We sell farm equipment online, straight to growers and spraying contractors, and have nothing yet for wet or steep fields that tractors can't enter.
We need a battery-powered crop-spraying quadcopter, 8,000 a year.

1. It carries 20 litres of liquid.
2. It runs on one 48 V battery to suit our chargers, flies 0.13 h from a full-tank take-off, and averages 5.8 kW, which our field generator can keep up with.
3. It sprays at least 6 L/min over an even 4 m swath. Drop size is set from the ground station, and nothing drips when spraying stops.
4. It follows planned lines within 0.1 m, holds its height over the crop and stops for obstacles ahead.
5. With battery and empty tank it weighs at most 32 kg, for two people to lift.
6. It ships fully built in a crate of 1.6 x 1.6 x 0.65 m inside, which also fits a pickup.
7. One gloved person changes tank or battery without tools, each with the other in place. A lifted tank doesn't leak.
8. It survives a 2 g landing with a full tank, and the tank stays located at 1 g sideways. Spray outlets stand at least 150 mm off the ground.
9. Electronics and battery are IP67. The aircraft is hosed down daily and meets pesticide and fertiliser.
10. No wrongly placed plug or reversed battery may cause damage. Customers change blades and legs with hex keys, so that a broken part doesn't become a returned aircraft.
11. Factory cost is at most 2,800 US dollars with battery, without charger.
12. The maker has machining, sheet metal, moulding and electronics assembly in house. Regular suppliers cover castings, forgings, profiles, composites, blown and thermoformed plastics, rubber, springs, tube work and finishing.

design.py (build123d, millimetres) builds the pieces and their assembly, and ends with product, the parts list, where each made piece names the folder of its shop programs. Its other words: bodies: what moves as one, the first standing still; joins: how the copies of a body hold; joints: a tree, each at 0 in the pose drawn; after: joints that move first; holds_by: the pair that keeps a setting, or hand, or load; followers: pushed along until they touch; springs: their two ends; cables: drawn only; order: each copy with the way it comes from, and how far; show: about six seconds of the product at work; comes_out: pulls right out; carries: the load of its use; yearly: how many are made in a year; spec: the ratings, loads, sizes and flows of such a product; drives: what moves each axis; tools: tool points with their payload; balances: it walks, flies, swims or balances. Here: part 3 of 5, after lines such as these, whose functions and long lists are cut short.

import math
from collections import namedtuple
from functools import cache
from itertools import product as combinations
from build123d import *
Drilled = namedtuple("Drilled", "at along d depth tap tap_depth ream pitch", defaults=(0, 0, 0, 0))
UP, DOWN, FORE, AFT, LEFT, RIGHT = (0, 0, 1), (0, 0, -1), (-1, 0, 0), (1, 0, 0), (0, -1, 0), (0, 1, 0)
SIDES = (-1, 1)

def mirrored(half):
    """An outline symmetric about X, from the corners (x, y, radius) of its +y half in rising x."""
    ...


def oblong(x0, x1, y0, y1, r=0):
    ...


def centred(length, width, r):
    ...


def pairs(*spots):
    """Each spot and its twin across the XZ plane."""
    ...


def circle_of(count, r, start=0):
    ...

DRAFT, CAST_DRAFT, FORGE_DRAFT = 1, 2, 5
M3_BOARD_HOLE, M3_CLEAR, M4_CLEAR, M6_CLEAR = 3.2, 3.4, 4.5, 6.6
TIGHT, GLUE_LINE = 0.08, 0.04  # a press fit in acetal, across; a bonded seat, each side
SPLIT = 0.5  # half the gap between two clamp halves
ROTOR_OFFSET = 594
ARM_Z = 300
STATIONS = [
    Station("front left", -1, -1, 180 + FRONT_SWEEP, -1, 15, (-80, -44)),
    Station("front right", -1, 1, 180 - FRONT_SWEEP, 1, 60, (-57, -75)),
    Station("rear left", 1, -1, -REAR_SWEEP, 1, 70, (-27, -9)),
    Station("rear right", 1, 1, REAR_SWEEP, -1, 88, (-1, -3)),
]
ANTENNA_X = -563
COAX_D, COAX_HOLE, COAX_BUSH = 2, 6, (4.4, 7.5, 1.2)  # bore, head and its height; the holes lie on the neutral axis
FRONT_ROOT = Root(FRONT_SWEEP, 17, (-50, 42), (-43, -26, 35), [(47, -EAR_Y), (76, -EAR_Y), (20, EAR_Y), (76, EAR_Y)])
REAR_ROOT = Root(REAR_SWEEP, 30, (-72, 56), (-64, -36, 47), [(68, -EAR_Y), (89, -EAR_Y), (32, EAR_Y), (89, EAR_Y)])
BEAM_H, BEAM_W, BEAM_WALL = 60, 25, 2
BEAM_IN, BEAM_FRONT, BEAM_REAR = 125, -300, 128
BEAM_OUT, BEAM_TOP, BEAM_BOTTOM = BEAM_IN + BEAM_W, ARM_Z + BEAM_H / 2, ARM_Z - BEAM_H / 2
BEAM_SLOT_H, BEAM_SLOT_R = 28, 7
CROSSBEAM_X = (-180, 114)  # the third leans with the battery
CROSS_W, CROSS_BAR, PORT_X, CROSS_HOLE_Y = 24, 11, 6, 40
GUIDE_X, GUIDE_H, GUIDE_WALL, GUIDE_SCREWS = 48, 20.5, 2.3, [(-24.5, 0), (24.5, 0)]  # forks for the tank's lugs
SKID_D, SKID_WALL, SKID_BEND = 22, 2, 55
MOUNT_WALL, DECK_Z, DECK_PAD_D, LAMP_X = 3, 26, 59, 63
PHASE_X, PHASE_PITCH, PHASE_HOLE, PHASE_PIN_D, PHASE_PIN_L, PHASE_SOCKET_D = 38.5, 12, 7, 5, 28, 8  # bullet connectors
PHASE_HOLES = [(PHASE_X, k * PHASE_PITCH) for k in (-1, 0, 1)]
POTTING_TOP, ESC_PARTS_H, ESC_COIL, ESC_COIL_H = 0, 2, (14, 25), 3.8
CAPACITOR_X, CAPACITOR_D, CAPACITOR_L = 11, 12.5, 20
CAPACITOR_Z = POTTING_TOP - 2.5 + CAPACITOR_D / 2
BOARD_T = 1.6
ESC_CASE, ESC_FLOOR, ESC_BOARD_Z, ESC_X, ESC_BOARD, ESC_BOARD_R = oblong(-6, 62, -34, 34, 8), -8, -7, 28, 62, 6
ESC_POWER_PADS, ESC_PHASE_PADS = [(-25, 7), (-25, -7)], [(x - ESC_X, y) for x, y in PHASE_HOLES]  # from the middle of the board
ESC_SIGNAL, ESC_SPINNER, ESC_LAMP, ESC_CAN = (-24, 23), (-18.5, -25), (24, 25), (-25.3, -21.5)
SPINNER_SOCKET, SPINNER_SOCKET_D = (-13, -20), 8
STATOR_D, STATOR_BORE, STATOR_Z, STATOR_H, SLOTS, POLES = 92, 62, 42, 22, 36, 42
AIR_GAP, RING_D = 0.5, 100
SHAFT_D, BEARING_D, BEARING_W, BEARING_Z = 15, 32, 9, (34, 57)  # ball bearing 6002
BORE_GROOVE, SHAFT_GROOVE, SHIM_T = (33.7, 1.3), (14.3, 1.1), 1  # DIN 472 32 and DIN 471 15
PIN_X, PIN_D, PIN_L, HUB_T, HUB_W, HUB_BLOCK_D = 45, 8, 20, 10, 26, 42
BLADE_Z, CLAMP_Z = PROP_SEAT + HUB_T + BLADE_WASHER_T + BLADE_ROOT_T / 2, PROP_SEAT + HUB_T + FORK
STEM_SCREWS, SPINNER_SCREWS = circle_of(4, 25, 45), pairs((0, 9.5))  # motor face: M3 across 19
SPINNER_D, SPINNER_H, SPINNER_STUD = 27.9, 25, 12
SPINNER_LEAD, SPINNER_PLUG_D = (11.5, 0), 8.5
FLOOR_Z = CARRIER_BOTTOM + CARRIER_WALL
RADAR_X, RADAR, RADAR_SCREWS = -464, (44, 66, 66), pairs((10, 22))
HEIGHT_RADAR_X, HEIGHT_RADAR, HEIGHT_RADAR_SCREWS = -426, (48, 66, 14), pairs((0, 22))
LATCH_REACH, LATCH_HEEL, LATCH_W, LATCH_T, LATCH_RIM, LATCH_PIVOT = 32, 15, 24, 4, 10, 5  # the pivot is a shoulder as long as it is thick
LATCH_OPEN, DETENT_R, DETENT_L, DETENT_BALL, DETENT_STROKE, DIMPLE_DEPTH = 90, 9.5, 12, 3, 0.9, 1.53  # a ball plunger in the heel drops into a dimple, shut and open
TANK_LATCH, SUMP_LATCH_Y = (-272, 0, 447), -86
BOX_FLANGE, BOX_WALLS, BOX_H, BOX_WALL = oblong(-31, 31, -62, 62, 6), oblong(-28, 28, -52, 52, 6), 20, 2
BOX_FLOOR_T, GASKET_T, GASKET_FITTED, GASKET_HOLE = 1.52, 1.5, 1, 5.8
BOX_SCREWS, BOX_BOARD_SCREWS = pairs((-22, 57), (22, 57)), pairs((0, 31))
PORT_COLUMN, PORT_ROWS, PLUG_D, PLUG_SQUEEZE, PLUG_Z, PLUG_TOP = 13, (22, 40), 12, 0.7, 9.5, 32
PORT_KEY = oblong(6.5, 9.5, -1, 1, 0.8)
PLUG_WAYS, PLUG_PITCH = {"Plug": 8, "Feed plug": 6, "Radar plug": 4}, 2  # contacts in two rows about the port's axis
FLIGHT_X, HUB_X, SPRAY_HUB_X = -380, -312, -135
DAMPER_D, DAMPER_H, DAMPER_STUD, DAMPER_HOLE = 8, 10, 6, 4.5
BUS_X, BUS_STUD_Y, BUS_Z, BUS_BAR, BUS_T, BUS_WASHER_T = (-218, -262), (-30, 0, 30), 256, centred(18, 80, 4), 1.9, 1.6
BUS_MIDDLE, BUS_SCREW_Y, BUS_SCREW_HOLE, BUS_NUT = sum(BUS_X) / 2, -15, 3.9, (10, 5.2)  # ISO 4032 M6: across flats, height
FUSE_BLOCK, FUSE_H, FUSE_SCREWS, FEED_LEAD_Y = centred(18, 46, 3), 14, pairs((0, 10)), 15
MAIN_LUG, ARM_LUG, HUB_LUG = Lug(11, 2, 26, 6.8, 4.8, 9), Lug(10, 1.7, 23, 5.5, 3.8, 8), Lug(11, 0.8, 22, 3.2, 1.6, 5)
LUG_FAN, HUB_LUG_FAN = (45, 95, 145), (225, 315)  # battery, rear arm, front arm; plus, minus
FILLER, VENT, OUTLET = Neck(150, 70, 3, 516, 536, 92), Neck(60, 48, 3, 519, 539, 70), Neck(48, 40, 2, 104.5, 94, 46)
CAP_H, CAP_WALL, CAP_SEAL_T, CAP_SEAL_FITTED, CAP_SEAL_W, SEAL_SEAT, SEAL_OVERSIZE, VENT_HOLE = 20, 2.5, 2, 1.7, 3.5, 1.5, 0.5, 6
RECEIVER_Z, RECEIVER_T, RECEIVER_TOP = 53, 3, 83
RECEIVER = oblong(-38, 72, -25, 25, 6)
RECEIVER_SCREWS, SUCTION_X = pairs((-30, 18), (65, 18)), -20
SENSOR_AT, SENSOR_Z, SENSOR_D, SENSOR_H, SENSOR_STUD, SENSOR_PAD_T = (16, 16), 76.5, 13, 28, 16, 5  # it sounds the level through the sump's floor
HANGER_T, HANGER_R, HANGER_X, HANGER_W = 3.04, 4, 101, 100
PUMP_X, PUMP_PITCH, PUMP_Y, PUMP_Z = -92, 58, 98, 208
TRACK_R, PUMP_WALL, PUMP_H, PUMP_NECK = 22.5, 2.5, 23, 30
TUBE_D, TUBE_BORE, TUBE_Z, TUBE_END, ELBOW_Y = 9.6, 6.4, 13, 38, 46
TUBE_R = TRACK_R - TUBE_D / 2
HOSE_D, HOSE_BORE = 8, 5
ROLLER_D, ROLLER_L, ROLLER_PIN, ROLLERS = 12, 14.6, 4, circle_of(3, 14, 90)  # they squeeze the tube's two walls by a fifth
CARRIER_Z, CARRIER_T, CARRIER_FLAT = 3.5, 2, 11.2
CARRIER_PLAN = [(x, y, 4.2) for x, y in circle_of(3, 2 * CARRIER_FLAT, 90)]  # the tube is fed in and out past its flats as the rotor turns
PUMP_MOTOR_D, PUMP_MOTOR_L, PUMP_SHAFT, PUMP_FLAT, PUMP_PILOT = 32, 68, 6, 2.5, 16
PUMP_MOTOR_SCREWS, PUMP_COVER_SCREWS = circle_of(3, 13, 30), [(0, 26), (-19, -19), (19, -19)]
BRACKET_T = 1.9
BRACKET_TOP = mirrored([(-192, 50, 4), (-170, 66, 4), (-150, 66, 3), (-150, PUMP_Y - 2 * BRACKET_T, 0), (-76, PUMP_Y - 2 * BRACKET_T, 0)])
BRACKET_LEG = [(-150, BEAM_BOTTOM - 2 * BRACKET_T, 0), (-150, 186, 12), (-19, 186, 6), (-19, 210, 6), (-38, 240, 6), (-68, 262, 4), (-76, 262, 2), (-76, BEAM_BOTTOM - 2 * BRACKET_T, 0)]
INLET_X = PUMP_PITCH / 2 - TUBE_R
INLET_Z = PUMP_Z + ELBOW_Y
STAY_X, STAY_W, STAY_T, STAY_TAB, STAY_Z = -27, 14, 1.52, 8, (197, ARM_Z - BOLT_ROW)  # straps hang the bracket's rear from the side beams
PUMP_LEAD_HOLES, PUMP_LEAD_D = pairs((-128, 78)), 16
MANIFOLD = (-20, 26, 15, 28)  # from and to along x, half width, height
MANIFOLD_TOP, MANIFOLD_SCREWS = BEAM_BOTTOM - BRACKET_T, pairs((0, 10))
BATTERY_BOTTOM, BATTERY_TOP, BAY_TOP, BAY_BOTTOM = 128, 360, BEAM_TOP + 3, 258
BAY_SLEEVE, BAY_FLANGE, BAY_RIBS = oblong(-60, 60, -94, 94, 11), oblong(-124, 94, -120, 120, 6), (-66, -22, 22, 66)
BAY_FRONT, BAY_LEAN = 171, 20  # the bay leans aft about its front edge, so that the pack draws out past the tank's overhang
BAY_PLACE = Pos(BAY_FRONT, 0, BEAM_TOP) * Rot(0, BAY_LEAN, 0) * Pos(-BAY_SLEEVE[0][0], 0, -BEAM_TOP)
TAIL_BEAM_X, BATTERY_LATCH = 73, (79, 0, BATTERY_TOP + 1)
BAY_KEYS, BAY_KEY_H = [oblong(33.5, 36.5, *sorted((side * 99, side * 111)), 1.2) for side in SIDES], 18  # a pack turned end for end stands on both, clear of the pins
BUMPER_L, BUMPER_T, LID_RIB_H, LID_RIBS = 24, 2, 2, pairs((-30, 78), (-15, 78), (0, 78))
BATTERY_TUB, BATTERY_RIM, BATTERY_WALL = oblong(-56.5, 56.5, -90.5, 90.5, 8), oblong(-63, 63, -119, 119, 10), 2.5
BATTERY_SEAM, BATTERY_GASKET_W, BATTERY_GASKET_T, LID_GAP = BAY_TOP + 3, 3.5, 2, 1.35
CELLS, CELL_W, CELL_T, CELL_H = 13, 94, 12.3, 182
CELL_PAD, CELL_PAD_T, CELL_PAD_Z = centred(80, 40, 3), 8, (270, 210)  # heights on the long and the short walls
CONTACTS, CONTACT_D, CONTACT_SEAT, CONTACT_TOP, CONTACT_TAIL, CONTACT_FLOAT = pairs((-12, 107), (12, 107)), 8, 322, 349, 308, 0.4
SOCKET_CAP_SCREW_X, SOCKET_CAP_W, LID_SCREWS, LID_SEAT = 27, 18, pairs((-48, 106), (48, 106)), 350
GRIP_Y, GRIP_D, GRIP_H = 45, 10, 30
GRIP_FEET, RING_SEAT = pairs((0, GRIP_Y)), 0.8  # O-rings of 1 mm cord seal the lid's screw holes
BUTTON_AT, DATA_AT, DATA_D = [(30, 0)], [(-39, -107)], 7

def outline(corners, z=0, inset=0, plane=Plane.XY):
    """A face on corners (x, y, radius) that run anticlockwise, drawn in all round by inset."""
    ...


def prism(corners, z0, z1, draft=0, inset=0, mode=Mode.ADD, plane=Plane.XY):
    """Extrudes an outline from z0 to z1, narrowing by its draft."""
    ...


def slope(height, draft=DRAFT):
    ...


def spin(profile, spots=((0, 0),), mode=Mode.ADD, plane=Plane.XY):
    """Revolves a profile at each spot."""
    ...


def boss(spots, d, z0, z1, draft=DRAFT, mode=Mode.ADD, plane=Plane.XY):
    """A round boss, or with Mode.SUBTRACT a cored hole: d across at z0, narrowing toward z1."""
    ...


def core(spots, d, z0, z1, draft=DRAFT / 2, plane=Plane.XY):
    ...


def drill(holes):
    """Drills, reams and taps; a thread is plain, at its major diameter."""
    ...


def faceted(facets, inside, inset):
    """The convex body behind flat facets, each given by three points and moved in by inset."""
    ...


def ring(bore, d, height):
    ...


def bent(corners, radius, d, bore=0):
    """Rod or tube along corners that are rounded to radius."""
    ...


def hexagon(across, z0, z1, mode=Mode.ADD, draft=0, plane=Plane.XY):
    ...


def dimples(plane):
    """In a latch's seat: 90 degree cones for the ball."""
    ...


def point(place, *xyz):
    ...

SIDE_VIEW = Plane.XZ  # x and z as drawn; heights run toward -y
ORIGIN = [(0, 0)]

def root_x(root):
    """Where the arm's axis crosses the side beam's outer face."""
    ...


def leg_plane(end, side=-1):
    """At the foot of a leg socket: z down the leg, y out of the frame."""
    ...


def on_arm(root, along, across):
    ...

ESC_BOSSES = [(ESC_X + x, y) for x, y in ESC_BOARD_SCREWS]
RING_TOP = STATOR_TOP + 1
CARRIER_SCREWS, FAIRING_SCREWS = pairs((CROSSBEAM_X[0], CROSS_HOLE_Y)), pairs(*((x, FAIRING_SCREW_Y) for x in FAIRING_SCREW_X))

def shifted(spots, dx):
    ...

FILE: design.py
HANGER_FOOT = oblong(RECEIVER[0][0], HANGER_X - 2 * HANGER_T, -26, 26)
HANGER_LIP, HANGER_WAIST, HANGER_SHOULDER, HANGER_HOLE = CROSSBEAM_X[1] + CROSS_W / 2, 120, 245, 4.5
HANGER_HOLES = [Drilled((x, y, BEAM_BOTTOM), DOWN, M4_CLEAR, 5) for x, y in pairs((CROSSBEAM_X[1], CROSS_HOLE_Y))]


def make_receiver_hanger():
    t, narrow = HANGER_T, HANGER_FOOT[2][1]
    with BuildPart() as hanger:
        side = [(HANGER_FOOT[0][0], RECEIVER_Z - t, 0), (HANGER_X + t, RECEIVER_Z - t, HANGER_R + t), (HANGER_X + t, BEAM_BOTTOM - t, HANGER_R), (HANGER_LIP, BEAM_BOTTOM - t, 0),
                (HANGER_LIP, BEAM_BOTTOM, 0), (HANGER_X, BEAM_BOTTOM, HANGER_R + t), (HANGER_X, RECEIVER_Z, HANGER_R), (HANGER_FOOT[0][0], RECEIVER_Z, 0)]
        prism(side, -HANGER_W / 2, HANGER_W / 2, plane=SIDE_VIEW)
        front = [(narrow, 0, 0), (narrow, HANGER_WAIST, 0), (HANGER_W / 2, HANGER_SHOULDER, 0), (HANGER_W / 2, BEAM_TOP, 0)]
        prism(front + [(-y, z, r) for y, z, r in front[::-1]], -100, 200, plane=Plane.YZ, mode=Mode.INTERSECT)
        core(RECEIVER_SCREWS, HANGER_HOLE, RECEIVER_Z, RECEIVER_Z - t, 0)
        drill(HANGER_HOLES)
    return hanger.part


# ================================================================ Pumps

PUMP_CENTRES = [(PUMP_X + side * PUMP_PITCH / 2, PUMP_Z) for side in SIDES]
BRACKET_TOP_HOLES = [(CARRIER_SCREWS, M4_CLEAR), (shifted(BOX_SCREWS, SPRAY_HUB_X) + shifted(MANIFOLD_SCREWS, PUMP_X), M3_CLEAR), (PUMP_LEAD_HOLES, PUMP_LEAD_D)]
BRACKET_LEG_HOLES = [(PUMP_CENTRES, PUMP_PILOT + 0.2), ([(x + u, z + v) for x, z in PUMP_CENTRES for u, v in PUMP_MOTOR_SCREWS], M3_CLEAR), ([(PUMP_X + side * INLET_X, INLET_Z) for side in SIDES], 10),
                     ([(STAY_X, STAY_Z[0])], M4_CLEAR)]


def pierced(corners, holes):
    with BuildSketch() as face:
        add(outline(corners))
        for spots, d in holes:
            with Locations(*spots):
                Circle(d / 2, mode=Mode.SUBTRACT)
    return face.sketch


def make_pump_bracket():
    t = BRACKET_T
    with BuildPart() as bracket:
        extrude(SIDE_VIEW.offset(PUMP_Y - t) * pierced(BRACKET_LEG, BRACKET_LEG_HOLES), amount=t, dir=LEFT)
        edge = outline(oblong(BRACKET_LEG[0][0], BRACKET_LEG[-1][0], -PUMP_Y, t - PUMP_Y), BEAM_BOTTOM - 2 * t)
        revolve(edge, Axis((0, 2 * t - PUMP_Y, BEAM_BOTTOM - 2 * t), FORE), 90)
        mirror(about=Plane.XZ)
        extrude(Plane.XY.offset(BEAM_BOTTOM - t) * pierced(BRACKET_TOP, BRACKET_TOP_HOLES), amount=t, dir=UP)
    return bracket.part


STAY_PATH = [(PUMP_Y, STAY_Z[0] - STAY_TAB), (PUMP_Y, STAY_Z[0] + STAY_TAB), (BEAM_IN - STAY_T, STAY_Z[1] - STAY_TAB), (BEAM_IN - STAY_T, STAY_Z[1] + STAY_TAB)]  # its inboard face
STAY_LEAN = math.atan2(STAY_PATH[2][0] - STAY_PATH[1][0], STAY_PATH[2][1] - STAY_PATH[1][1])
STAY_HOLES = (M4_CLEAR, 3.9)


def make_pump_stay():
    t, mitre = STAY_T, STAY_T * math.tan(STAY_LEAN / 2)
    inboard = [(y, z, r) for (y, z), r in zip(STAY_PATH, (0, 2 * t, t, 0))]
    outboard = [(y + t, z - mitre * bool(r), r) for (y, z), r in zip(STAY_PATH, (0, t, 2 * t, 0))]
    with BuildPart() as stay:
        prism(outboard + inboard[::-1], -STAY_W / 2, STAY_W / 2, plane=Plane.YZ)
        for z, d in zip(STAY_Z, STAY_HOLES):
            core([(0, z)], d, -PUMP_Y, -BEAM_IN, 0, SIDE_VIEW)
    return stay.part


def pump_outline():
    r = TRACK_R + PUMP_WALL
    return [(-r, -r, r - 0.05), (r, -r, r - 0.05), (r, PUMP_NECK, 4), (-r, PUMP_NECK, 4)]


def pump_notches():
    with BuildPart() as notches:
        for side in SIDES:
            x, r = side * TUBE_R, TUBE_D / 2 - 0.2
            prism([(x - r, TUBE_Z - r, r - 0.2), (x + r, TUBE_Z - r, r - 0.2), (x + r + 0.2, PUMP_H, 0), (x - r - 0.2, PUMP_H, 0)], 6 - PUMP_NECK, -PUMP_NECK - 3, plane=SIDE_VIEW)
    return notches.part


def make_pump_housing():
    with BuildPart() as housing:
        prism(pump_outline(), PUMP_H, 0, DRAFT / 2)
        prism(pump_outline(), PUMP_H, 3, DRAFT / 2, PUMP_WALL - 0.1, Mode.SUBTRACT)
        boss(PUMP_COVER_SCREWS[1:], 6.6, PUMP_H, 0, DRAFT / 2)
        boss(PUMP_COVER_SCREWS[:1], 6, PUMP_H, 3, -DRAFT / 2)
        core(PUMP_COVER_SCREWS, 2.4, PUMP_H, 4)
        add(pump_notches(), mode=Mode.SUBTRACT)
        core(ORIGIN, PUMP_PILOT + 0.2, 3, 0)
        spin([(0, 3), (3.4, 3), (1.6, 1.2), (1.6, 0), (0, 0)], PUMP_MOTOR_SCREWS, Mode.SUBTRACT)
    return housing.part


def make_pump_cover():
    with BuildPart() as cover:
        prism(pump_outline(), 0, PUMP_WALL, 5)
        boss(PUMP_COVER_SCREWS, 7, 0, PUMP_WALL, 5)
        spin([(15, PUMP_WALL), (17, PUMP_WALL), (16.7, PUMP_WALL + 1.5), (15.3, PUMP_WALL + 1.5)])
        for side in SIDES:  # tongues press the tube into the housing's notches
            prism(oblong(side * TUBE_R - 4.2, side * TUBE_R + 4.2, PUMP_NECK - 2.4, PUMP_NECK - 0.4, 0.5), 0, TUBE_Z + TUBE_D / 2 - 0.2 - PUMP_H, DRAFT)
        core(PUMP_COVER_SCREWS, 3.3, 0, PUMP_WALL)
    return cover.part


def flatted(d, flat):
    with BuildSketch() as section:
        Circle(d / 2)
        with Locations((0, flat + d / 2)):
            Rectangle(d, d, mode=Mode.SUBTRACT)
    return section.sketch


def make_roller_carrier():
    """Two of them meet hub to hub on the flatted shaft."""
    with BuildPart() as carrier:
        prism(CARRIER_PLAN, 0, CARRIER_T, 2)
        boss(ORIGIN, 11, 0, TUBE_Z - CARRIER_Z)
        extrude(flatted(PUMP_SHAFT - TIGHT, PUMP_FLAT - TIGHT / 2), amount=3, mode=Mode.SUBTRACT)
        extrude(Pos(0, 0, 3) * flatted(PUMP_SHAFT + 0.3, PUMP_FLAT + 0.15), amount=TUBE_Z, taper=-DRAFT / 2, mode=Mode.SUBTRACT)
        core(ROLLERS, ROLLER_PIN - TIGHT, 0, CARRIER_T, 0)
    return carrier.part


def make_pump_roller():
    with BuildPart() as roller:
        for end in (0, ROLLER_L):
            boss(ORIGIN, ROLLER_D, ROLLER_L / 2, end, DRAFT / 2)
            core(ORIGIN, ROLLER_PIN + 0.2, ROLLER_L / 2, end, -DRAFT / 2)
        chamfer([end.outer_wire().edge() for end in roller.faces().filter_by(Axis.Z)], 0.6)
    return roller.part


MANIFOLD_Z = MANIFOLD_TOP - MANIFOLD[3]
MANIFOLD_HOLES = [Drilled((0, 0, MANIFOLD_Z), UP, 11.8, 13, 13.157, 9, pitch=1.337)]  # G1/4
MANIFOLD_HOLES += [Drilled((x, y, INLET_Z), (0, -y / MANIFOLD[2], 0), 9, MANIFOLD[2] + 1, 10, 9.5, pitch=1) for x, y in pairs((-INLET_X, MANIFOLD[2]), (INLET_X, MANIFOLD[2]))]
MANIFOLD_HOLES += [Drilled((MANIFOLD[1], 0, INLET_Z), FORE, 9, 11.5, 10, 9.5, pitch=1), Drilled((MANIFOLD[1], 0, INLET_Z), FORE, 7, MANIFOLD[1] + INLET_X)]
MANIFOLD_HOLES += [Drilled((x, y, MANIFOLD_TOP), DOWN, 2.3, 9) for x, y in MANIFOLD_SCREWS]


def make_manifold():
    with BuildPart() as block:
        prism(oblong(*MANIFOLD[:2], -MANIFOLD[2], MANIFOLD[2]), MANIFOLD_Z, MANIFOLD_TOP)
        for hole in MANIFOLD_HOLES:
            drill([hole])
    return block.part


# ================================================================ Battery and its bay, about the battery's middle

APRON_SCREWS, BAY_SCREWS = pairs((CROSSBEAM_X[1], CROSS_HOLE_Y)), pairs((TAIL_BEAM_X, CROSS_HOLE_Y))
SOCKET_Y = CONTACTS[1][1]
SOCKET_CAP_SCREWS = pairs((-SOCKET_CAP_SCREW_X, SOCKET_Y), (SOCKET_CAP_SCREW_X, SOCKET_Y))


def under_flange(z):
    """All that lies below the flange's face at z; ahead of the sleeve that is an apron, level on the middle crossbeam."""
    level = [(0, 0, z), (50, 0, z), (0, 50, z)]
    return faceted([level, [point(BAY_PLACE.inverse(), *corner) for corner in level]], (0, 0, BAY_BOTTOM), 0)


def make_battery_bay():
    post, top, front = [BATTERY_LATCH[:2]], BATTERY_LATCH[2], BAY_SLEEVE[0][0]
    with BuildPart() as bay:
        prism(BAY_FLANGE, BAY_TOP, ARM_Z, 2)
        add(under_flange(BEAM_TOP), mode=Mode.SUBTRACT)
        for y in BAY_RIBS:
            prism(oblong(front - 32, front + 2, y - 1.2, y + 1.2, 1), BAY_TOP, ARM_Z, DRAFT / 2)
        add(under_flange(BAY_TOP), mode=Mode.INTERSECT)
        for key in BAY_KEYS:
            prism(key, BAY_TOP, BAY_TOP + BAY_KEY_H, DRAFT)
        prism(BAY_SLEEVE, BAY_TOP, BAY_BOTTOM, DRAFT)
        prism(BAY_SLEEVE, BAY_TOP, BAY_BOTTOM, DRAFT, 2.5, Mode.SUBTRACT)
        prism(BAY_SLEEVE, BAY_TOP, BAY_TOP - 1.5, 45, 1.5, Mode.SUBTRACT)  # lead-in
        boss(CONTACTS, 13, BEAM_TOP, CONTACT_SEAT + 0.2)
        core(CONTACTS, CONTACT_D + 2 * CONTACT_FLOAT, BAY_TOP, CONTACT_SEAT, -DRAFT / 2)
        boss(SOCKET_CAP_SCREWS, 7, BEAM_TOP, CONTACT_SEAT - 2)
        core(SOCKET_CAP_SCREWS, 2.4, CONTACT_SEAT - 2, BEAM_TOP)
        boss(post, LATCH_W, top, BAY_TOP, -DRAFT)
        core(post, LATCH_W - 4, BEAM_TOP, top - 3, DRAFT)
        boss(post, 9.5, top - 3, top - 8)
        core(post, 5, top, top - 8, 0)
        dimples(Plane(BATTERY_LATCH, x_dir=FORE))
        core(BAY_SCREWS, M4_CLEAR, BAY_TOP, BEAM_TOP)
        for spot in APRON_SCREWS:
            prism(centred(M4_CLEAR + 1.4, M4_CLEAR, 2), -4, 4, DRAFT / 2, mode=Mode.SUBTRACT, plane=Plane(point(BAY_PLACE.inverse(), *spot, (BEAM_TOP + BAY_TOP) / 2)))
        core(DATA_AT, DATA_D, BAY_TOP, BEAM_TOP, 0)
    return bay.part


CONTACT_PROFILE = [(CONTACT_D / 2 - 1, CONTACT_TOP), (CONTACT_D / 2 - 0.02, CONTACT_TOP - 1.5), (CONTACT_D / 2 - 0.02, CONTACT_SEAT), (5.5, CONTACT_SEAT), (5.5, CONTACT_SEAT - 2), (3.5, CONTACT_SEAT - 2), (3.5, CONTACT_TAIL)]
SOLDER_CUP = Drilled((0, 0, CONTACT_TAIL), UP, 5, 8)


def make_contact_pin():
    with BuildPart() as pin:
        spin([(0, CONTACT_TOP), *CONTACT_PROFILE, (0, CONTACT_TAIL)])
        drill([SOLDER_CUP])
    return pin.part


def make_socket_cap():
    """Keeps two pins under the bay by their collars, free to find their sleeves, with a fence between the poles."""
    with BuildPart() as cap:
        prism(centred(2 * SOCKET_CAP_SCREW_X + 12, SOCKET_CAP_W, 5), 0, -3, 2)
        prism(oblong(-1, 1, -8, 8, 0.9), -3, -13, DRAFT)
        core([(x, 0) for x, _ in CONTACTS[::2]], 7 + 2 * CONTACT_FLOAT, 0, -3)
        core([(x, 0) for x, _ in SOCKET_CAP_SCREWS[::2]], 3.3, 0, -3)
    return cap.part


def make_battery_case():
    with BuildPart() as case:
        prism(BATTERY_RIM, BATTERY_SEAM, BAY_TOP, 2)
        prism(BATTERY_TUB, BAY_TOP, BATTERY_BOTTOM, DRAFT)
        prism(BATTERY_TUB, BATTERY_SEAM, BATTERY_BOTTOM + BATTERY_WALL, DRAFT, BATTERY_WALL, Mode.SUBTRACT)
        boss(CONTACTS, 15.5, BATTERY_SEAM, BATTERY_SEAM + 5)
        core(CONTACTS, 11, BATTERY_SEAM + 5, BAY_TOP + 1.5, 0)
        core(CONTACTS, CONTACT_D + 2, BAY_TOP, BAY_TOP + 1.5, 25)
        boss(LID_SCREWS, 8, BATTERY_SEAM, LID_SEAT)
        core(LID_SCREWS, 2.4, LID_SEAT, BATTERY_SEAM)
        core(DATA_AT, DATA_D, BAY_TOP, BATTERY_SEAM, 0)
        for key in BAY_KEYS:
            prism(key, BATTERY_SEAM, BAY_TOP + BAY_KEY_H + 3, DRAFT, -3)
            prism(key, BAY_TOP, BAY_TOP + BAY_KEY_H + 1, DRAFT, -1.2, Mode.SUBTRACT)
    return case.part


def tub_corner(reach):
    """The case's lower corner, which stands on the origin."""
    return [(-reach, -reach, 0), (0, -reach, 0), (0, 0, BATTERY_TUB[0][2] - slope(BAY_TOP - BATTERY_BOTTOM)), (-reach, 0, 0)]


def bumper_seat():
    with BuildPart() as seat:
        prism(tub_corner(BUMPER_L + 6), 0, BUMPER_L, -DRAFT)
    return seat.part


def make_battery_bumper():
    with BuildPart() as bumper:
        prism(tub_corner(BUMPER_L - BUMPER_T), -BUMPER_T, BUMPER_L, -DRAFT, -BUMPER_T)
        add(bumper_seat(), mode=Mode.SUBTRACT)
    return bumper.part


def make_cell_pad():
    with BuildPart() as pad:
        prism(CELL_PAD, 0, CELL_PAD_T)
    return pad.part


def make_battery_gasket():
    with BuildPart() as gasket:
        prism(BATTERY_RIM, 0, BATTERY_GASKET_T)
        prism(BATTERY_RIM, 0, BATTERY_GASKET_T, inset=BATTERY_GASKET_W, mode=Mode.SUBTRACT)
    return gasket.part


def make_battery_lid():
    rim, roof = BATTERY_SEAM + LID_GAP, BATTERY_TOP - 3
    with BuildPart() as lid:
        prism(BATTERY_RIM, rim, BATTERY_TOP, 2)
        fillet(lid.edges().group_by(Axis.Z)[-1], 3)
        prism(BATTERY_RIM, rim, roof, 2, 3, Mode.SUBTRACT)
        for x in (-8, 8):  # ribs under the handle
            prism(oblong(x - 0.9, x + 0.9, -95, 95, 0.8), roof, roof - 9, DRAFT)
        for x, y in LID_RIBS:
            prism(oblong(x - 1.2, x + 1.2, y - 18, y + 18, 1), BATTERY_TOP, BATTERY_TOP + LID_RIB_H, 5)
        boss(ORIGIN, 6, BATTERY_TOP, BATTERY_TOP + LID_RIB_H, 5)  # gate pad
        boss(LID_SCREWS, 10, LID_SEAT, roof, -DRAFT)
        core(LID_SCREWS, 6.2, LID_SEAT + 2.5, BATTERY_TOP, -DRAFT)
        core(LID_SCREWS, 3.3, LID_SEAT + 2.5, LID_SEAT)
        core(LID_SCREWS, 5.8, LID_SEAT, LID_SEAT + RING_SEAT)
        core(GRIP_FEET, 5.5, BATTERY_TOP, roof)
        core(GRIP_FEET, 8.3, BATTERY_TOP, BATTERY_TOP - RING_SEAT)
        core(BUTTON_AT, 12, BATTERY_TOP, roof, 0)
    return lid.part


GRIP_PATH, GRIP_BEND = [(0, -GRIP_Y, 0), (0, -GRIP_Y, GRIP_H), (0, GRIP_Y, GRIP_H), (0, GRIP_Y, 0)], 15
GRIP_HOLES = [Drilled(end, UP, 4.2, 12, 5, 9) for end in GRIP_PATH[::3]]


def make_battery_handle():
    with BuildPart() as handle:
        add(bent(GRIP_PATH, GRIP_BEND, GRIP_D))
        drill(GRIP_HOLES)
    return handle.part


# ================================================================ Bought parts


@cache
def standard(name):
    """A screw, nut, insert, O-ring or pin by its catalogue name."""
    kind, size = name.split()
    d, length = (*map(float, size.lstrip("M").split("x")), 0)[:2]
    r = d / 2
    shank = [(0, -length), (0.76 * r, -length), (r, 0.12 * d - length)]
    with BuildPart() as part:
        if kind == "ISO4762":
            head, key = {3: (5.5, 2.5), 4: (7, 3), 5: (8.5, 4), 6: (10, 5)}[d]
            spin([*shank, (r, 0), (head / 2, 0), (head / 2, 0.9 * d), (0.45 * head, d), (0, d)])
            hexagon(key, 0.45 * d, d, Mode.SUBTRACT)
        elif kind == "ISO7380":
            head, high = 0.95 * d, 0.55 * d
            spin([*shank, (r, 0), (head, 0), (head, 0.15 * high), (0.9 * head, 0.4 * high), (0.42 * head, high), (0, high)])
            hexagon({3: 2, 4: 2.5, 5: 3}[d], 0.4 * high, high, Mode.SUBTRACT)
        elif kind == "ISO10642":
            spin([*shank, (r, -0.62 * d), (1.12 * d, 0), (0, 0)])
            hexagon(2, -0.44 * d, 0, Mode.SUBTRACT)
        elif kind == "TAPPING":
            head, high = 0.95 * d, 0.83 * d
            spin([(0, -length), (0.1 * d, -length), (r, 0.8 * d - length), (r, 0), (head, 0), (head, 0.58 * high), (0.65 * head, high), (0, high)])
            with BuildSketch(Plane.XY.offset(high)):
                for turn in (0, 90):
                    Rectangle(d, 0.25 * d, rotation=turn)
            extrude(amount=-0.54 * high, mode=Mode.SUBTRACT)
        elif kind == "ISO10511":
            across, body, high = {4: (7, 3.2, 5), 5: (8, 4.7, 6.2), 6: (10, 5.2, 7)}[d]
            hexagon(across, 0, body)
            boss(ORIGIN, 0.94 * across, body, high, 15)
            core(ORIGIN, d, 0, high, 0)
        elif kind == "ISO4032":
            hexagon(BUS_NUT[0], 0, BUS_NUT[1])
            core(ORIGIN, d, 0, BUS_NUT[1], 0)
        elif kind == "INSERT":
            spin([(r, 0), (r + 0.5, 0), (r + 0.5, -length), (r, -length)])
        elif kind == "ORING":
            Torus((d + length) / 2, length / 2)
        elif kind == "ISO2338":
            spin([(0, 0), (r - 0.4, 0), (r, 0.4), (r, length - 0.4), (r - 0.4, length), (0, length)])
    return part.part


def revolved(*profile):
    with BuildPart() as part:
        spin(profile)
    return part.part


def rod(d, length):
    return revolved((0, 0), (d / 2, 0), (d / 2, length), (0, length))

def cable_lug(lug):
    r, tip = lug.width / 2, lug.length - lug.width / 2
    with BuildPart() as part:
        prism(mirrored([(-r, r, r - 0.1), (r, r, 2), (tip - lug.barrel + 1, 1.5, 0)]), 0, lug.palm)
        boss([(0, lug.tube / 2 + 0.1)], lug.tube, tip - lug.barrel, tip, 0, plane=Plane.YZ)
        core([(0, lug.tube / 2 + 0.1)], lug.bore, tip - lug.barrel + 1.5, tip, 0, Plane.YZ)
        core(ORIGIN, 6.4, 0, lug.palm, 0)
    return part.part


def make_stator_core():
    tooth = (STATOR_D - STATOR_BORE) / 2 - 2
    with BuildPart() as stator:
        with BuildSketch(Plane.XY.offset(STATOR_Z)):
            Circle(STATOR_D / 2)
            Circle(STATOR_D / 2 - 1.5, mode=Mode.SUBTRACT)
            with PolarLocations(STATOR_D / 2, SLOTS, 180 / SLOTS):
                Rectangle(5, 1.8, mode=Mode.SUBTRACT)
            Circle(STATOR_BORE / 2 + 3)
            with PolarLocations((STATOR_D + STATOR_BORE) / 4, SLOTS):
                Rectangle(tooth, 2.6)
            Circle(STATOR_BORE / 2, mode=Mode.SUBTRACT)
        extrude(amount=STATOR_H)
    return stator.part


def make_stator_winding():
    with BuildPart() as winding:
        with Locations((0, 0, STATOR_Z + STATOR_H / 2)):
            with PolarLocations((STATOR_D + STATOR_BORE) / 4 + 0.7, SLOTS):
                Box(9.6, 5.6, STATOR_H + 7)
                Box(9.6, 2.6, STATOR_H, mode=Mode.SUBTRACT)
        add(Pos(0, 0, STATOR_Z - 5) * ring(2 * PHASE_X - 4, 2 * PHASE_X + 6, 2))  # phase links
    return winding.part


def make_magnet_ring():
    bore = STATOR_D / 2 + AIR_GAP
    with BuildPart() as rotor:
        with BuildSketch(Plane.XY.offset(RING_TOP)):
            Circle(RING_D / 2 - 0.02)
            Circle(bore + 1.8, mode=Mode.SUBTRACT)
            with PolarLocations(bore + 1, POLES):
                Rectangle(2, 5.8)
        extrude(amount=-STATOR_H - 2)
    return rotor.part


def make_outer_ring():
    """With its balls and its two recessed seals."""
    r, w = BEARING_D / 2, BEARING_W
    return revolved((10.3, 0.2), (14, 0.2), (14, 0), (r, 0), (r, w), (14, w), (14, w - 0.2), (10.3, w - 0.2))


def make_bus_washer():
    with BuildPart() as washer:
        add(ring(6.8, 11.8, BUS_WASHER_T))
        with Locations(Location((6, 0, BUS_WASHER_T / 2), (30, 0, 0))):
            Box(6, 0.4, 6, mode=Mode.SUBTRACT)
    return washer.part


def circlip(groove, width, lug, gap, thick, inside):
    r, way = groove / 2, -1 if inside else 1
    with BuildPart() as clip:
        with BuildSketch():
            Circle(max(r, r + way * width))
            Circle(min(r, r + way * width), mode=Mode.SUBTRACT)
            with PolarLocations(r + way * (lug / 2 + 0.1), 2, 270 - gap, 4 * gap):
                Circle(lug / 2)
                Circle(lug / 4.3, mode=Mode.SUBTRACT)
            Polygon((0, 0), *circle_of(1, groove, 278 - gap), *circle_of(1, groove, 262 + gap), align=None, mode=Mode.SUBTRACT)
        extrude(amount=thick)
    return clip.part


def make_bore_circlip():
    return circlip(BORE_GROOVE[0], 3.2, 5.4, 24, 1.2, True)


def make_shaft_circlip():
    return circlip(SHAFT_GROOVE[0], 2.2, 3.6, 22, 1, False)


def wave_washer(bore, d, fitted):
    wave = (fitted - 0.25) / 2
    rims = [Edge.make_spline([(x, y, wave + wave * math.cos(3 * math.atan2(y, x))) for x, y in circle_of(36, r)], periodic=True) for r in (bore / 2, d / 2)]
    with BuildPart() as washer:
        extrude(Face.make_surface_from_curves(*rims), amount=0.25, dir=UP)
    return washer.part


def shoulder_screw(d, length, thread, reach, head, high, key):
    r, top = thread / 2, length + high
    with BuildPart() as screw:
        spin([(0, -reach), (0.8 * r, -reach), (r, 0.2 * r - reach), (r, -0.23 * reach), (0.76 * r, -0.2 * reach), (0.76 * r, 0), (d / 2, 0), (d / 2, length), (head / 2, length), (head / 2, top - 0.5), (head / 2 - 0.5, top), (0, top)])
        hexagon(key, top - 0.6 * high, top, Mode.SUBTRACT)
    return screw.part


def make_spinner_stator():
    with BuildPart() as base:
        spin([(2.3, 0), (12.8, 0), (12.8, 3.5), (4.4, 3.5), (4.4, 4), (10, 4), (10, 7), (11, 7), (11, 19), (10, 19), (10, 22), (2.3, 22)])
        core(SPINNER_SCREWS + [(-8, 0), (8, 0)], 3, 0, 3.5, 0)
    return base.part


def make_spinner_rotor():
    r, top = SPINNER_D / 2, SPINNER_H
    return revolved((0, 0.5), (2.2, 0.5), (2.2, top - 2.5), (11.25, top - 2.5), (11.25, 4), (r, 4), (r, top - 1.6), (r - 0.6, top - 1), (6, top - 1), (6, top), (3, top), (3, top + SPINNER_STUD - 0.6), (2.4, top + SPINNER_STUD), (0, top + SPINNER_STUD))


def make_pump_motor():
    r = PUMP_MOTOR_D / 2
    with BuildPart() as motor:
        spin([(0, -PUMP_MOTOR_L), (r - 2, -PUMP_MOTOR_L), (r - 1, 1 - PUMP_MOTOR_L), (r - 1, -28), (r, -28), (r, 0), (PUMP_PILOT / 2, 0), (PUMP_PILOT / 2, 3.5), (PUMP_SHAFT / 2 + 0.03, 3.5), (PUMP_SHAFT / 2 + 0.03, -10), (0, -10)])
        core(PUMP_MOTOR_SCREWS, 3, 0, -7, 0)
    return motor.part


def make_pump_shaft():
    with BuildPart() as shaft:
        boss(ORIGIN, PUMP_SHAFT, -10, BRACKET_T + CARRIER_Z, 0)
        extrude(flatted(PUMP_SHAFT, PUMP_FLAT), amount=PUMP_H)
    return shaft.part


def make_pump_tube():
    with BuildPart() as tube:
        with BuildLine(Plane.XY.offset(TUBE_Z)) as path:
            Line((-TUBE_R, TUBE_END), (-TUBE_R, 0))
            ThreePointArc((-TUBE_R, 0), (0, -TUBE_R), (TUBE_R, 0))
            Line((TUBE_R, 0), (TUBE_R, TUBE_END))
        with BuildSketch(Plane(path.line @ 0, z_dir=path.line % 0)):
            Circle(TUBE_D / 2)
            Circle(TUBE_BORE / 2, mode=Mode.SUBTRACT)
        sweep()
    return tube.part


def barb(bore, root, tip):
    """A barbed tail for a hose of this bore, from root to tip."""
    r, crest = bore / 2, (root + tip) / 2
    return [(r, root), (r, crest), (r + 0.5, crest), (r - 0.1, tip)]


TUBE_BARB = [*barb(TUBE_BORE, 0, -7)[::-1], (5, 0), (5, 2)]


def make_outlet_barb():
    return revolved((1.9, -7), *TUBE_BARB, *barb(HOSE_BORE, 2, 12), (1.9, 12))


def make_inlet_elbow():
    rise = ELBOW_Y - TUBE_END
    with BuildPart() as elbow:
        spin([(0, -7), *TUBE_BARB, (3.5, 2), (3.5, rise + 3.5), (0, rise + 3.5)])
        spin([(0, 0), *barb(HOSE_BORE, 0, -TUBE_Z), (0, -TUBE_Z)], [(0, rise)], plane=SIDE_VIEW)
        core(ORIGIN, 4.4, -7, rise + 2.2, 0)
        core([(0, rise)], 3.8, 0, -TUBE_Z, 0, SIDE_VIEW)
    return elbow.part


def hose_tail(thread, across, collar, hose, tail, bore):
    with BuildPart() as fitting:
        hexagon(across, 0, collar)
        barbs = [point for k in range(1, 5) for point in ((hose / 2, collar + tail * k / 5), (hose / 2 + 0.5, collar + tail * k / 5))]
        spin([(0, -8), (thread / 2, -8), (thread / 2, 0), (hose / 2, collar), *barbs, (hose / 2, collar + tail), (0, collar + tail)])
        core(ORIGIN, bore, -8, collar + tail, 0)
    return fitting.part


def make_manifold_plug():
    with BuildPart() as plug:
        spin([(0, -8), (5, -8), (5, 0), (7, 0), (7, 3), (0, 3)])
        hexagon(5, -2, 3, Mode.SUBTRACT)
    return plug.part


def make_level_sensor():
    with BuildPart() as sensor:
        spin([(0, -SENSOR_STUD), (5, -SENSOR_STUD), (5, 0), (SENSOR_D / 2, 0), (SENSOR_D / 2, SENSOR_H), (0, SENSOR_H)])
        hexagon(14, 0, 6)
    return sensor.part


def plug_shank(foot, *crown):
    """A barb holds it under the box's roof, a rib seals in the collar, and a notch takes the collar's key."""
    r, roof, collar = PLUG_D / 2, BOX_H - BOX_WALL, BOX_H + 3
    spin([(0, foot), (r - 0.35, foot), (r - 0.2, roof - 2), (r + 0.4, roof), (r - 0.2, roof), (r - 0.2, roof + 0.5), (r + PLUG_SQUEEZE, roof + 1.5), (r + PLUG_SQUEEZE, collar - 1), (r, collar), (r + 1.75, collar), *crown])
    prism(PORT_KEY, collar, collar + 3.5, inset=-0.2, mode=Mode.SUBTRACT)


def sealed_plug(mouth, cable):
    with BuildPart() as plug:
        plug_shank(PLUG_Z, (PLUG_D / 2 + 1.75, PLUG_TOP - 4), (4, PLUG_TOP), (0, PLUG_TOP))
        prism(mouth, PLUG_Z, PLUG_Z + 6.5, mode=Mode.SUBTRACT)
        core(ORIGIN, cable, PLUG_Z, PLUG_TOP, 0)
    return plug.part


def header_plug(name):
    return sealed_plug(centred(2 * PLUG_PITCH + 0.4, PLUG_WAYS[name] / 2 * PLUG_PITCH + 0.8, 0), 4)


def make_vent_plug():
    stem = VENT_HOLE / 2 + 0.2
    return revolved((0, -7), (1, -7), (stem + 0.6, -0.8), (stem + 0.6, 0), (stem, 0), (stem, CAP_WALL), (7, CAP_WALL), (6.5, CAP_WALL + 2), (1.8, CAP_WALL + 2), (1.8, -1), (0, -6.5))


def make_skid_plug():
    bore = SKID_D / 2 - SKID_WALL
    ribs = [corner for z in (2, 5, 8) for corner in ((bore - 1, z), (bore + TIGHT, z), (bore + TIGHT, z + 1), (bore - 1, z + 2))]
    return revolved((0, -1.5), (SKID_D / 2 - 1, -1.5), (SKID_D / 2, 0), (bore - 1, 0), *ribs, (bore - 2.5, 10), (bore - 2.5, 0), (0, 0))


def make_blanking_plug():
    with BuildPart() as plug:
        plug_shank(BOX_H - 5, (PLUG_D / 2 + 1.25, BOX_H + 5), (0, BOX_H + 5))
    return plug.part


def make_breather_plug():
    """Its membrane lets the barometer feel the outside air."""
    with BuildPart() as plug:
        add(make_blanking_plug())
        core(ORIGIN, 7, BOX_H - 5, BOX_H + 4.7, 0)
    return plug.part


def make_damper():
    r, top = DAMPER_D / 2, DAMPER_H + DAMPER_STUD
    return revolved((0, DAMPER_HOLE), (1.5, DAMPER_HOLE), (1.5, 0), (r, 0), (r, DAMPER_H), (1.5, DAMPER_H), (1.5, top), (0, top))


def make_feed_fuse():
    with BuildPart() as block:
        prism(FUSE_BLOCK, 0, FUSE_H)
        core(FUSE_SCREWS, 3, 0, 7, 0)
    return block.part


def make_detent_body():
    r = DETENT_BALL / 2 + 0.05
    with BuildPart() as body:
        spin([(r - 0.08, 0), (2.1, 0), (2.5, 0.4), (2.5, DETENT_L), (0, DETENT_L), (0, 7.4), (r, 7.4), (r, 0.18), (r - 0.08, 0.18)])
        prism(centred(6, 0.8, 0), DETENT_L - 0.9, DETENT_L, mode=Mode.SUBTRACT)
    return body.part


def make_detent_ball():
    with BuildPart() as ball:
        with Locations((0, 0, DETENT_BALL / 2 - DETENT_STROKE)):
            Sphere(DETENT_BALL / 2)
    return ball.part


def make_coax_bush():
    bore, head, high = COAX_BUSH
    return revolved((bore / 2, -2.5), (COAX_HOLE / 2 - 0.3, -2.5), (COAX_HOLE / 2, -2), (COAX_HOLE / 2, 0), (head / 2, 0), (head / 2, high), (bore / 2, high))


PHASE_PIN_Z, PHASE_SOCKET_TOP = STATOR_Z - 5 - PHASE_PIN_L, DECK_Z - 5.2


def make_phase_pin():
    r = PHASE_PIN_D / 2
    return revolved((0, 0), (r - 1, 0), (r, 1.5), (r, PHASE_PIN_L), (0, PHASE_PIN_L))


def make_phase_socket():
    """Its sleeve rises out of the potting and seals on the deck's grommet."""
    foot, top, r, bore = ESC_BOARD_Z + BOARD_T, PHASE_SOCKET_TOP, PHASE_SOCKET_D / 2, PHASE_PIN_D / 2
    return revolved((0, foot), (bore, foot), (bore, foot + 2), (r, foot + 2), (r, top), (bore + 0.6, top), (bore, top - 1), (bore, PHASE_PIN_Z - 1), (0, PHASE_PIN_Z - 1))


def make_spinner_socket():
    r = SPINNER_SOCKET_D / 2
    return revolved((0, 7), (r, 7), (r, 0), (5.5, 0), (5.5, -2), (4.5, -2), (4.5, -9), (3, -9), (3, -2), (0, -2))


def make_spinner_plug():
    r = SPINNER_PLUG_D / 2
    return revolved((0, -2.5), (2.5, -2.5), (3, -3), (3, -9), (r, -9), (r, -19), (2.5, -23), (0, -23))


def make_esc_potting():
    """Fills the case over the board, round its leads and what stands out of it; the small parts that it buries share one room"""
    board = ESC_BOARD_Z + BOARD_T
    with BuildPart() as resin:
        prism(ESC_CASE, POTTING_TOP, board, 3, 2 + slope(SPLIT - POTTING_TOP, 3))
        for spots, d in ((ESC_POWER_PADS, 5), ([ESC_SIGNAL], 4), ([ESC_SPINNER], 3), ([ESC_LAMP], 2), ([ESC_CAN], 8.6)):
            core(shifted(spots, ESC_X), d, board, POTTING_TOP, 0)
        prism(centred(ESC_BOARD - 1, ESC_BOARD - 1, ESC_BOARD_R), board, board + ESC_PARTS_H, mode=Mode.SUBTRACT, plane=Plane((ESC_X, 0, 0)))
        core(shifted([ESC_COIL], ESC_X), 6.5, board, board + ESC_COIL_H, 0)
        core(ESC_BOSSES, 5.5, board, board + 3, 0)
        add([Pos(*spot) * make_phase_socket() for spot in PHASE_HOLES] + [Pos(CAPACITOR_X, 0, CAPACITOR_Z) * make_capacitor_pack()], mode=Mode.SUBTRACT)
    return resin.part


def make_contact_sleeve():
    """Blind, so that no water gets through it into the battery."""
    r, bore = 11 / 2 - GLUE_LINE, CONTACT_D / 2
    return revolved((bore, 0), (r, 0), (r, 19), (0, 19), (0, 16), (bore, 16))


def make_capacitor_pack():
    with BuildPart() as pack:
        with BuildSketch(Plane.YZ):
            SlotOverall(2 * CAPACITOR_D, CAPACITOR_D)
        extrude(amount=CAPACITOR_L)
    return pack.part


def slot_liner(ends, depth):
    """Lines a cable way; its lip lies in the beam's cable cell, at z = 0."""
    slot = oblong(*ends, -BEAM_SLOT_H / 2, BEAM_SLOT_H / 2, BEAM_SLOT_R)
    with BuildPart() as liner:
        prism(slot, 0, depth)
        prism(slot, 0, -1, inset=-0.8)
        prism(slot, -1, depth, inset=1, mode=Mode.SUBTRACT)
    return liner.part


def make_obstacle_radar():
    length, width, height = RADAR
    with BuildPart() as radar:
        Box(*RADAR, align=(Align.CENTER, Align.CENTER, Align.MIN))
        fillet(radar.edges().group_by(Axis.X)[0], 6)
        with Locations(*[(-length / 2, 0, height * k / 3) for k in (1, 2)]):
            Box(2, width, 1.5, mode=Mode.SUBTRACT)
        core(RADAR_SCREWS, 3, 0, 7, 0)
    return radar.part


def make_height_radar():
    with BuildPart() as radar:
        Box(*HEIGHT_RADAR, align=(Align.CENTER, Align.CENTER, Align.MAX))
        fillet(radar.edges().filter_by(Axis.Z), 6)
        chamfer(radar.edges().group_by(Axis.Z)[0], 2)
        core(HEIGHT_RADAR_SCREWS, 3, 0, -7, 0)
    return radar.part


def make_cell_stack():
    with BuildPart() as stack:
        with BuildSketch():
            with GridLocations(0, CELL_T, 1, CELLS):
                RectangleRounded(CELL_W, CELL_T - 0.6, 3)
            Rectangle(CELL_W - 10, CELL_T * (CELLS - 1))  # foam between the cells
        extrude(amount=CELL_H)
    return stack.part


def make_button_nut():
    with BuildPart() as nut:
        hexagon(14, 0, 2.5)
        core(ORIGIN, 12, 0, 2.5, 0)
    return nut.part


def make_battery_manager():
    with BuildPart() as board:
        Box(CELL_W - 8, CELL_T * CELLS - 8, 4, align=(Align.CENTER, Align.CENTER, Align.MIN))
        with Locations((-22, 0, 6)):
            with GridLocations(14, 14, 2, 6):
                Box(10, 10, 4)  # the main switch's transistors
    return board.part


def grommet(hole, bore, panel, d, flange):
    with BuildPart() as part:
        with Locations((0, 0, flange / 2), (0, 0, -panel - flange / 2)):
            Cylinder(d / 2, flange)
        fillet(part.edges(), 0.4 * flange)
        boss(ORIGIN, hole, 0, -panel, 0)
        core(ORIGIN, bore, flange, -panel - flange, 0)
    return part.part


# ================================================================ Where the copies stand

HERE, FLIP = Pos(0, 0, 0), Rot(180, 0, 0)


def placed(shape, *places):
    """A copy for each way of taking one place from every list."""
    return [math.prod(chain, start=HERE) * shape for chain in combinations(*places)]


def up(z, spots=ORIGIN):
    return [Pos(x, y, z) for x, y in spots]


def down(z, spots=ORIGIN):
    return [Pos(x, y, z) * FLIP for x, y in spots]


def facing(at, way):
    return Plane(at, z_dir=way).location


def crosswise(spots, y, way):
    """On both sides of the frame at (x, z), the head outboard (1) or inboard (-1)."""
    return [facing((x, side * y, z), (0, side * way, 0)) for side in SIDES for x, z in spots]


ROOTS = [FRONT_ROOT, FRONT_ROOT, REAR_ROOT, REAR_ROOT]
AXES = [Pos(s.x * ROTOR_OFFSET, s.y * ROTOR_OFFSET, ARM_Z) for s in STATIONS]
PODS = [axis * Rot(0, 0, s.heading) for axis, s in zip(AXES, STATIONS)]
ROTORS = [axis * Rot(0, 0, s.hub) for axis, s in zip(AXES, STATIONS)]
PINS = [Rot(0, 0, turn) * Pos(PIN_X, 0, 0) for turn in (0, 180)]
BLADES = {hand: [rotor * pin * Pos(0, 0, BLADE_Z) * Rot(0, 0, fold) for rotor, s in zip(ROTORS, STATIONS) if s.spin == hand for pin, fold in zip(PINS, s.folds)] for hand in SIDES}
FLANGES = [Pos(root_x(root), s.y * BEAM_OUT, ARM_Z) * Rot(*turn) for root, s, turn in zip(ROOTS, STATIONS, [(0, 0, 180), (0, 180, 0), (180, 0, 0), (0, 0, 0)])]
ROOT_BOLTS = [point(flange, *on_arm(root, *bolt))[:2] for flange, root in zip(FLANGES, ROOTS) for bolt in root.bolts]
ANTENNAS = [pod * Pos(ANTENNA_X, 0, 0) for pod in PODS[2:]]
BEAMS = [Pos(0, -BEAM_IN, ARM_Z) * FLIP, Pos(0, BEAM_IN, ARM_Z)]
INNER_WALL, OUTER_WALL = [Pos(0, BEAM_WALL, 0) * Rot(90, 0, 0)], [Pos(0, BEAM_W - BEAM_WALL, 0) * Rot(-90, 0, 0)]
DUCT_Y = BEAM_IN + BEAM_W / 2
DUCTS = up(BEAM_BOTTOM, pairs((0, DUCT_Y)))
GUIDES = [Plane((GUIDE_X, side * BEAM_IN, ARM_Z), x_dir=(side, 0, 0), z_dir=(0, -side, 0)).location for side in SIDES]
LEGS = [leg_plane(end, side).location for side in SIDES for end in (0, 1)]
BOXES = [Pos(FLIGHT_X, 0, FLOOR_Z + DAMPER_H), Pos(HUB_X, 0, FLOOR_Z), Pos(SPRAY_HUB_X, 0, BEAM_BOTTOM)]
COVERS = [box * Pos(0, 0, BOX_FLOOR_T + GASKET_FITTED) for box in BOXES]
PORTS = {"Coax plug": list(combinations([0], SIDES, (-2, 2))), "Breather plug": [(0, 1, 1)], "Blanking plug": [(2, -1, -1), (2, 1, -1)]}  # box, column and row; the blanked ones are for service and the spreader
PORTS |= {"Feed plug": [(1, -1, 1), (2, -1, 1)], "Radar plug": [(0, -1, row) for row in SIDES]}  # no box has the same plug at its inlet and at a fused outlet
PORTS["Plug"] = [port for port in combinations(range(3), SIDES, (-2, -1, 1, 2)) if not any(port in taken for taken in PORTS.values())]
STUD_PLACES = [(x, side) for x in BUS_X for side in SIDES]
LUG_Z = [BUS_Z + BUS_T + rise for rise in (0, MAIN_LUG.palm, MAIN_LUG.palm + ARM_LUG.palm)]
HUB_LUGS = [Pos(x, 0, LUG_Z[0]) * Rot(0, 0, turn) for x, turn in zip(BUS_X, HUB_LUG_FAN)]
PUMP_SPOTS = [(side, fore) for side in SIDES for fore in SIDES]
PUMPS = [Plane((PUMP_X + fore * PUMP_PITCH / 2, side * PUMP_Y, PUMP_Z), x_dir=(-side, 0, 0), z_dir=(0, side, 0)).location for side, fore in PUMP_SPOTS]
PUMP_TUBE_Y, OUTLET_X = PUMP_Y + TUBE_Z, PUMP_PITCH / 2 + TUBE_R
BAY, VALVE = [BAY_PLACE], [Pos(OUTLET.x, 0, 0)]
BAY_UP, BAY_DOWN = (point(Rot(0, BAY_LEAN, 0), *way) for way in (UP, DOWN))
BUMPERS = [Pos(*(v - math.copysign(slope(BAY_TOP - BATTERY_BOTTOM), v) for v in corner[:2]), BATTERY_BOTTOM) * Rot(0, 0, 90 * k - 180) for k, corner in enumerate(BATTERY_TUB)]
LATCHES = [Pos(*TANK_LATCH), BAY_PLACE * Pos(*BATTERY_LATCH) * Rot(0, 0, 180), Pos(CROSSBEAM_X[1], SUMP_LATCH_Y, BEAM_BOTTOM) * Rot(0, 180, 0)]
LATCH_SEATS = {"tank latch": "Nose cover-1", "battery latch": "Battery bay-1", "sump latch": "Crossbeam-2"}
TANK_FREE = {"tank latch": LATCH_OPEN, "sump latch": LATCH_OPEN}
CELL_Z = BATTERY_BOTTOM + BATTERY_WALL
MANAGER_TOP, DATA_X = CELL_Z + CELL_H + 4, DATA_AT[0][0]
SEAL_SINK = (CAP_SEAL_T - CAP_SEAL_FITTED) / 2
GASKET_SINK = (GASKET_T - GASKET_FITTED) / 2
RTK, AERIAL = (16, 45), (8, 70)  # diameter and length of the elements


def lug_place(x, side, layer):
    return Pos(x, side * BUS_STUD_Y[-1], LUG_Z[layer]) * Rot(0, 0, side * LUG_FAN[layer])


BUS_SEATS = [lug_place(*stud, 2) * Pos(0, 0, ARM_LUG.palm) for stud in STUD_PLACES] + [lug * Pos(0, 0, HUB_LUG.palm) for lug in HUB_LUGS]


def cell_pad_place(wall):
    """On one of the battery case's four drafted walls."""
    z = CELL_PAD_Z[wall % 2]
    x = BATTERY_TUB[2][wall % 2] - BATTERY_WALL - slope(BATTERY_SEAM - z)
    return Rot(0, 0, 90 * wall) * Plane((x, 0, z), x_dir=RIGHT, z_dir=(-1, 0, slope(1))).location


def box_port(column, row):
    return column * PORT_COLUMN, math.copysign(PORT_ROWS[abs(row) - 1], row)


def plug_places(name):
    return [COVERS[box] * Pos(*box_port(*port)) for box, *port in PORTS[name]]


# ================================================================ Cables and hoses


def lead(d, finish, *corners, body="frame"):
    """A cable along straight runs, each corner rounded as widely as its runs allow."""
    corners = [Vector(c) for c in corners]
    ways = [(b - a).normalized() for a, b in zip(corners, corners[1:])]
    bends = [0, *(math.tan(math.radians(a.get_angle(b)) / 2) for a, b in zip(ways, ways[1:])), 0]
    fits = [0.98 * (b - a).length / max(p + q, 0.01) for a, b, p, q in zip(corners, corners[1:], bends, bends[1:])]
    through = [(corners[0], ways[0])]
    for k, corner in enumerate(corners[1:-1], 1):
        reach = min(fits[k - 1], fits[k], 8 * d) * bends[k]
        through += [(corner - ways[k - 1] * reach, ways[k - 1]), (corner + ways[k] * reach, ways[k])]
    through.append((corners[-1], ways[-1]))
    through = [now for k, now in enumerate(through) if k in (0, len(through) - 1) or min((now[0] - through[k + 1][0]).length, (now[0] - corners[0]).length) > 2]
    return {"d": d, "finish": finish, "through": [[body, [round(v, 2) for v in at], [round(v, 3) for v in way]] for at, way in through]}


def from_plug(box, column, row, top):
    """From a board's header through its plug and up to the height top."""
    at = point(COVERS[box], *box_port(column, row), PLUG_Z + 2)
    return [at, (*at[:2], top)]


def from_lug(place, lug, run):
    tip = lug.length - lug.width / 2
    return [point(place, tip, 0, lug.tube / 2), point(place, tip + run, 0, lug.tube / 2)]


def into_arm(k, y, dx, z):
    """From the side beam at y out along the arm, dx beside its axis and z above it."""
    s, root = STATIONS[k], ROOTS[k]
    return [(root_x(root) + dx + s.x * (v - BEAM_OUT) / math.tan(math.radians(root.sweep)), s.y * v, ARM_Z + z) for v in (y, BEAM_OUT + 70)]


def beside(side, *corners):
    return [(x, side * y, z) for x, y, z in corners]


def in_bay(side, *corners):
    return [point(BAY_PLACE, *corner) for corner in beside(side, *corners)]
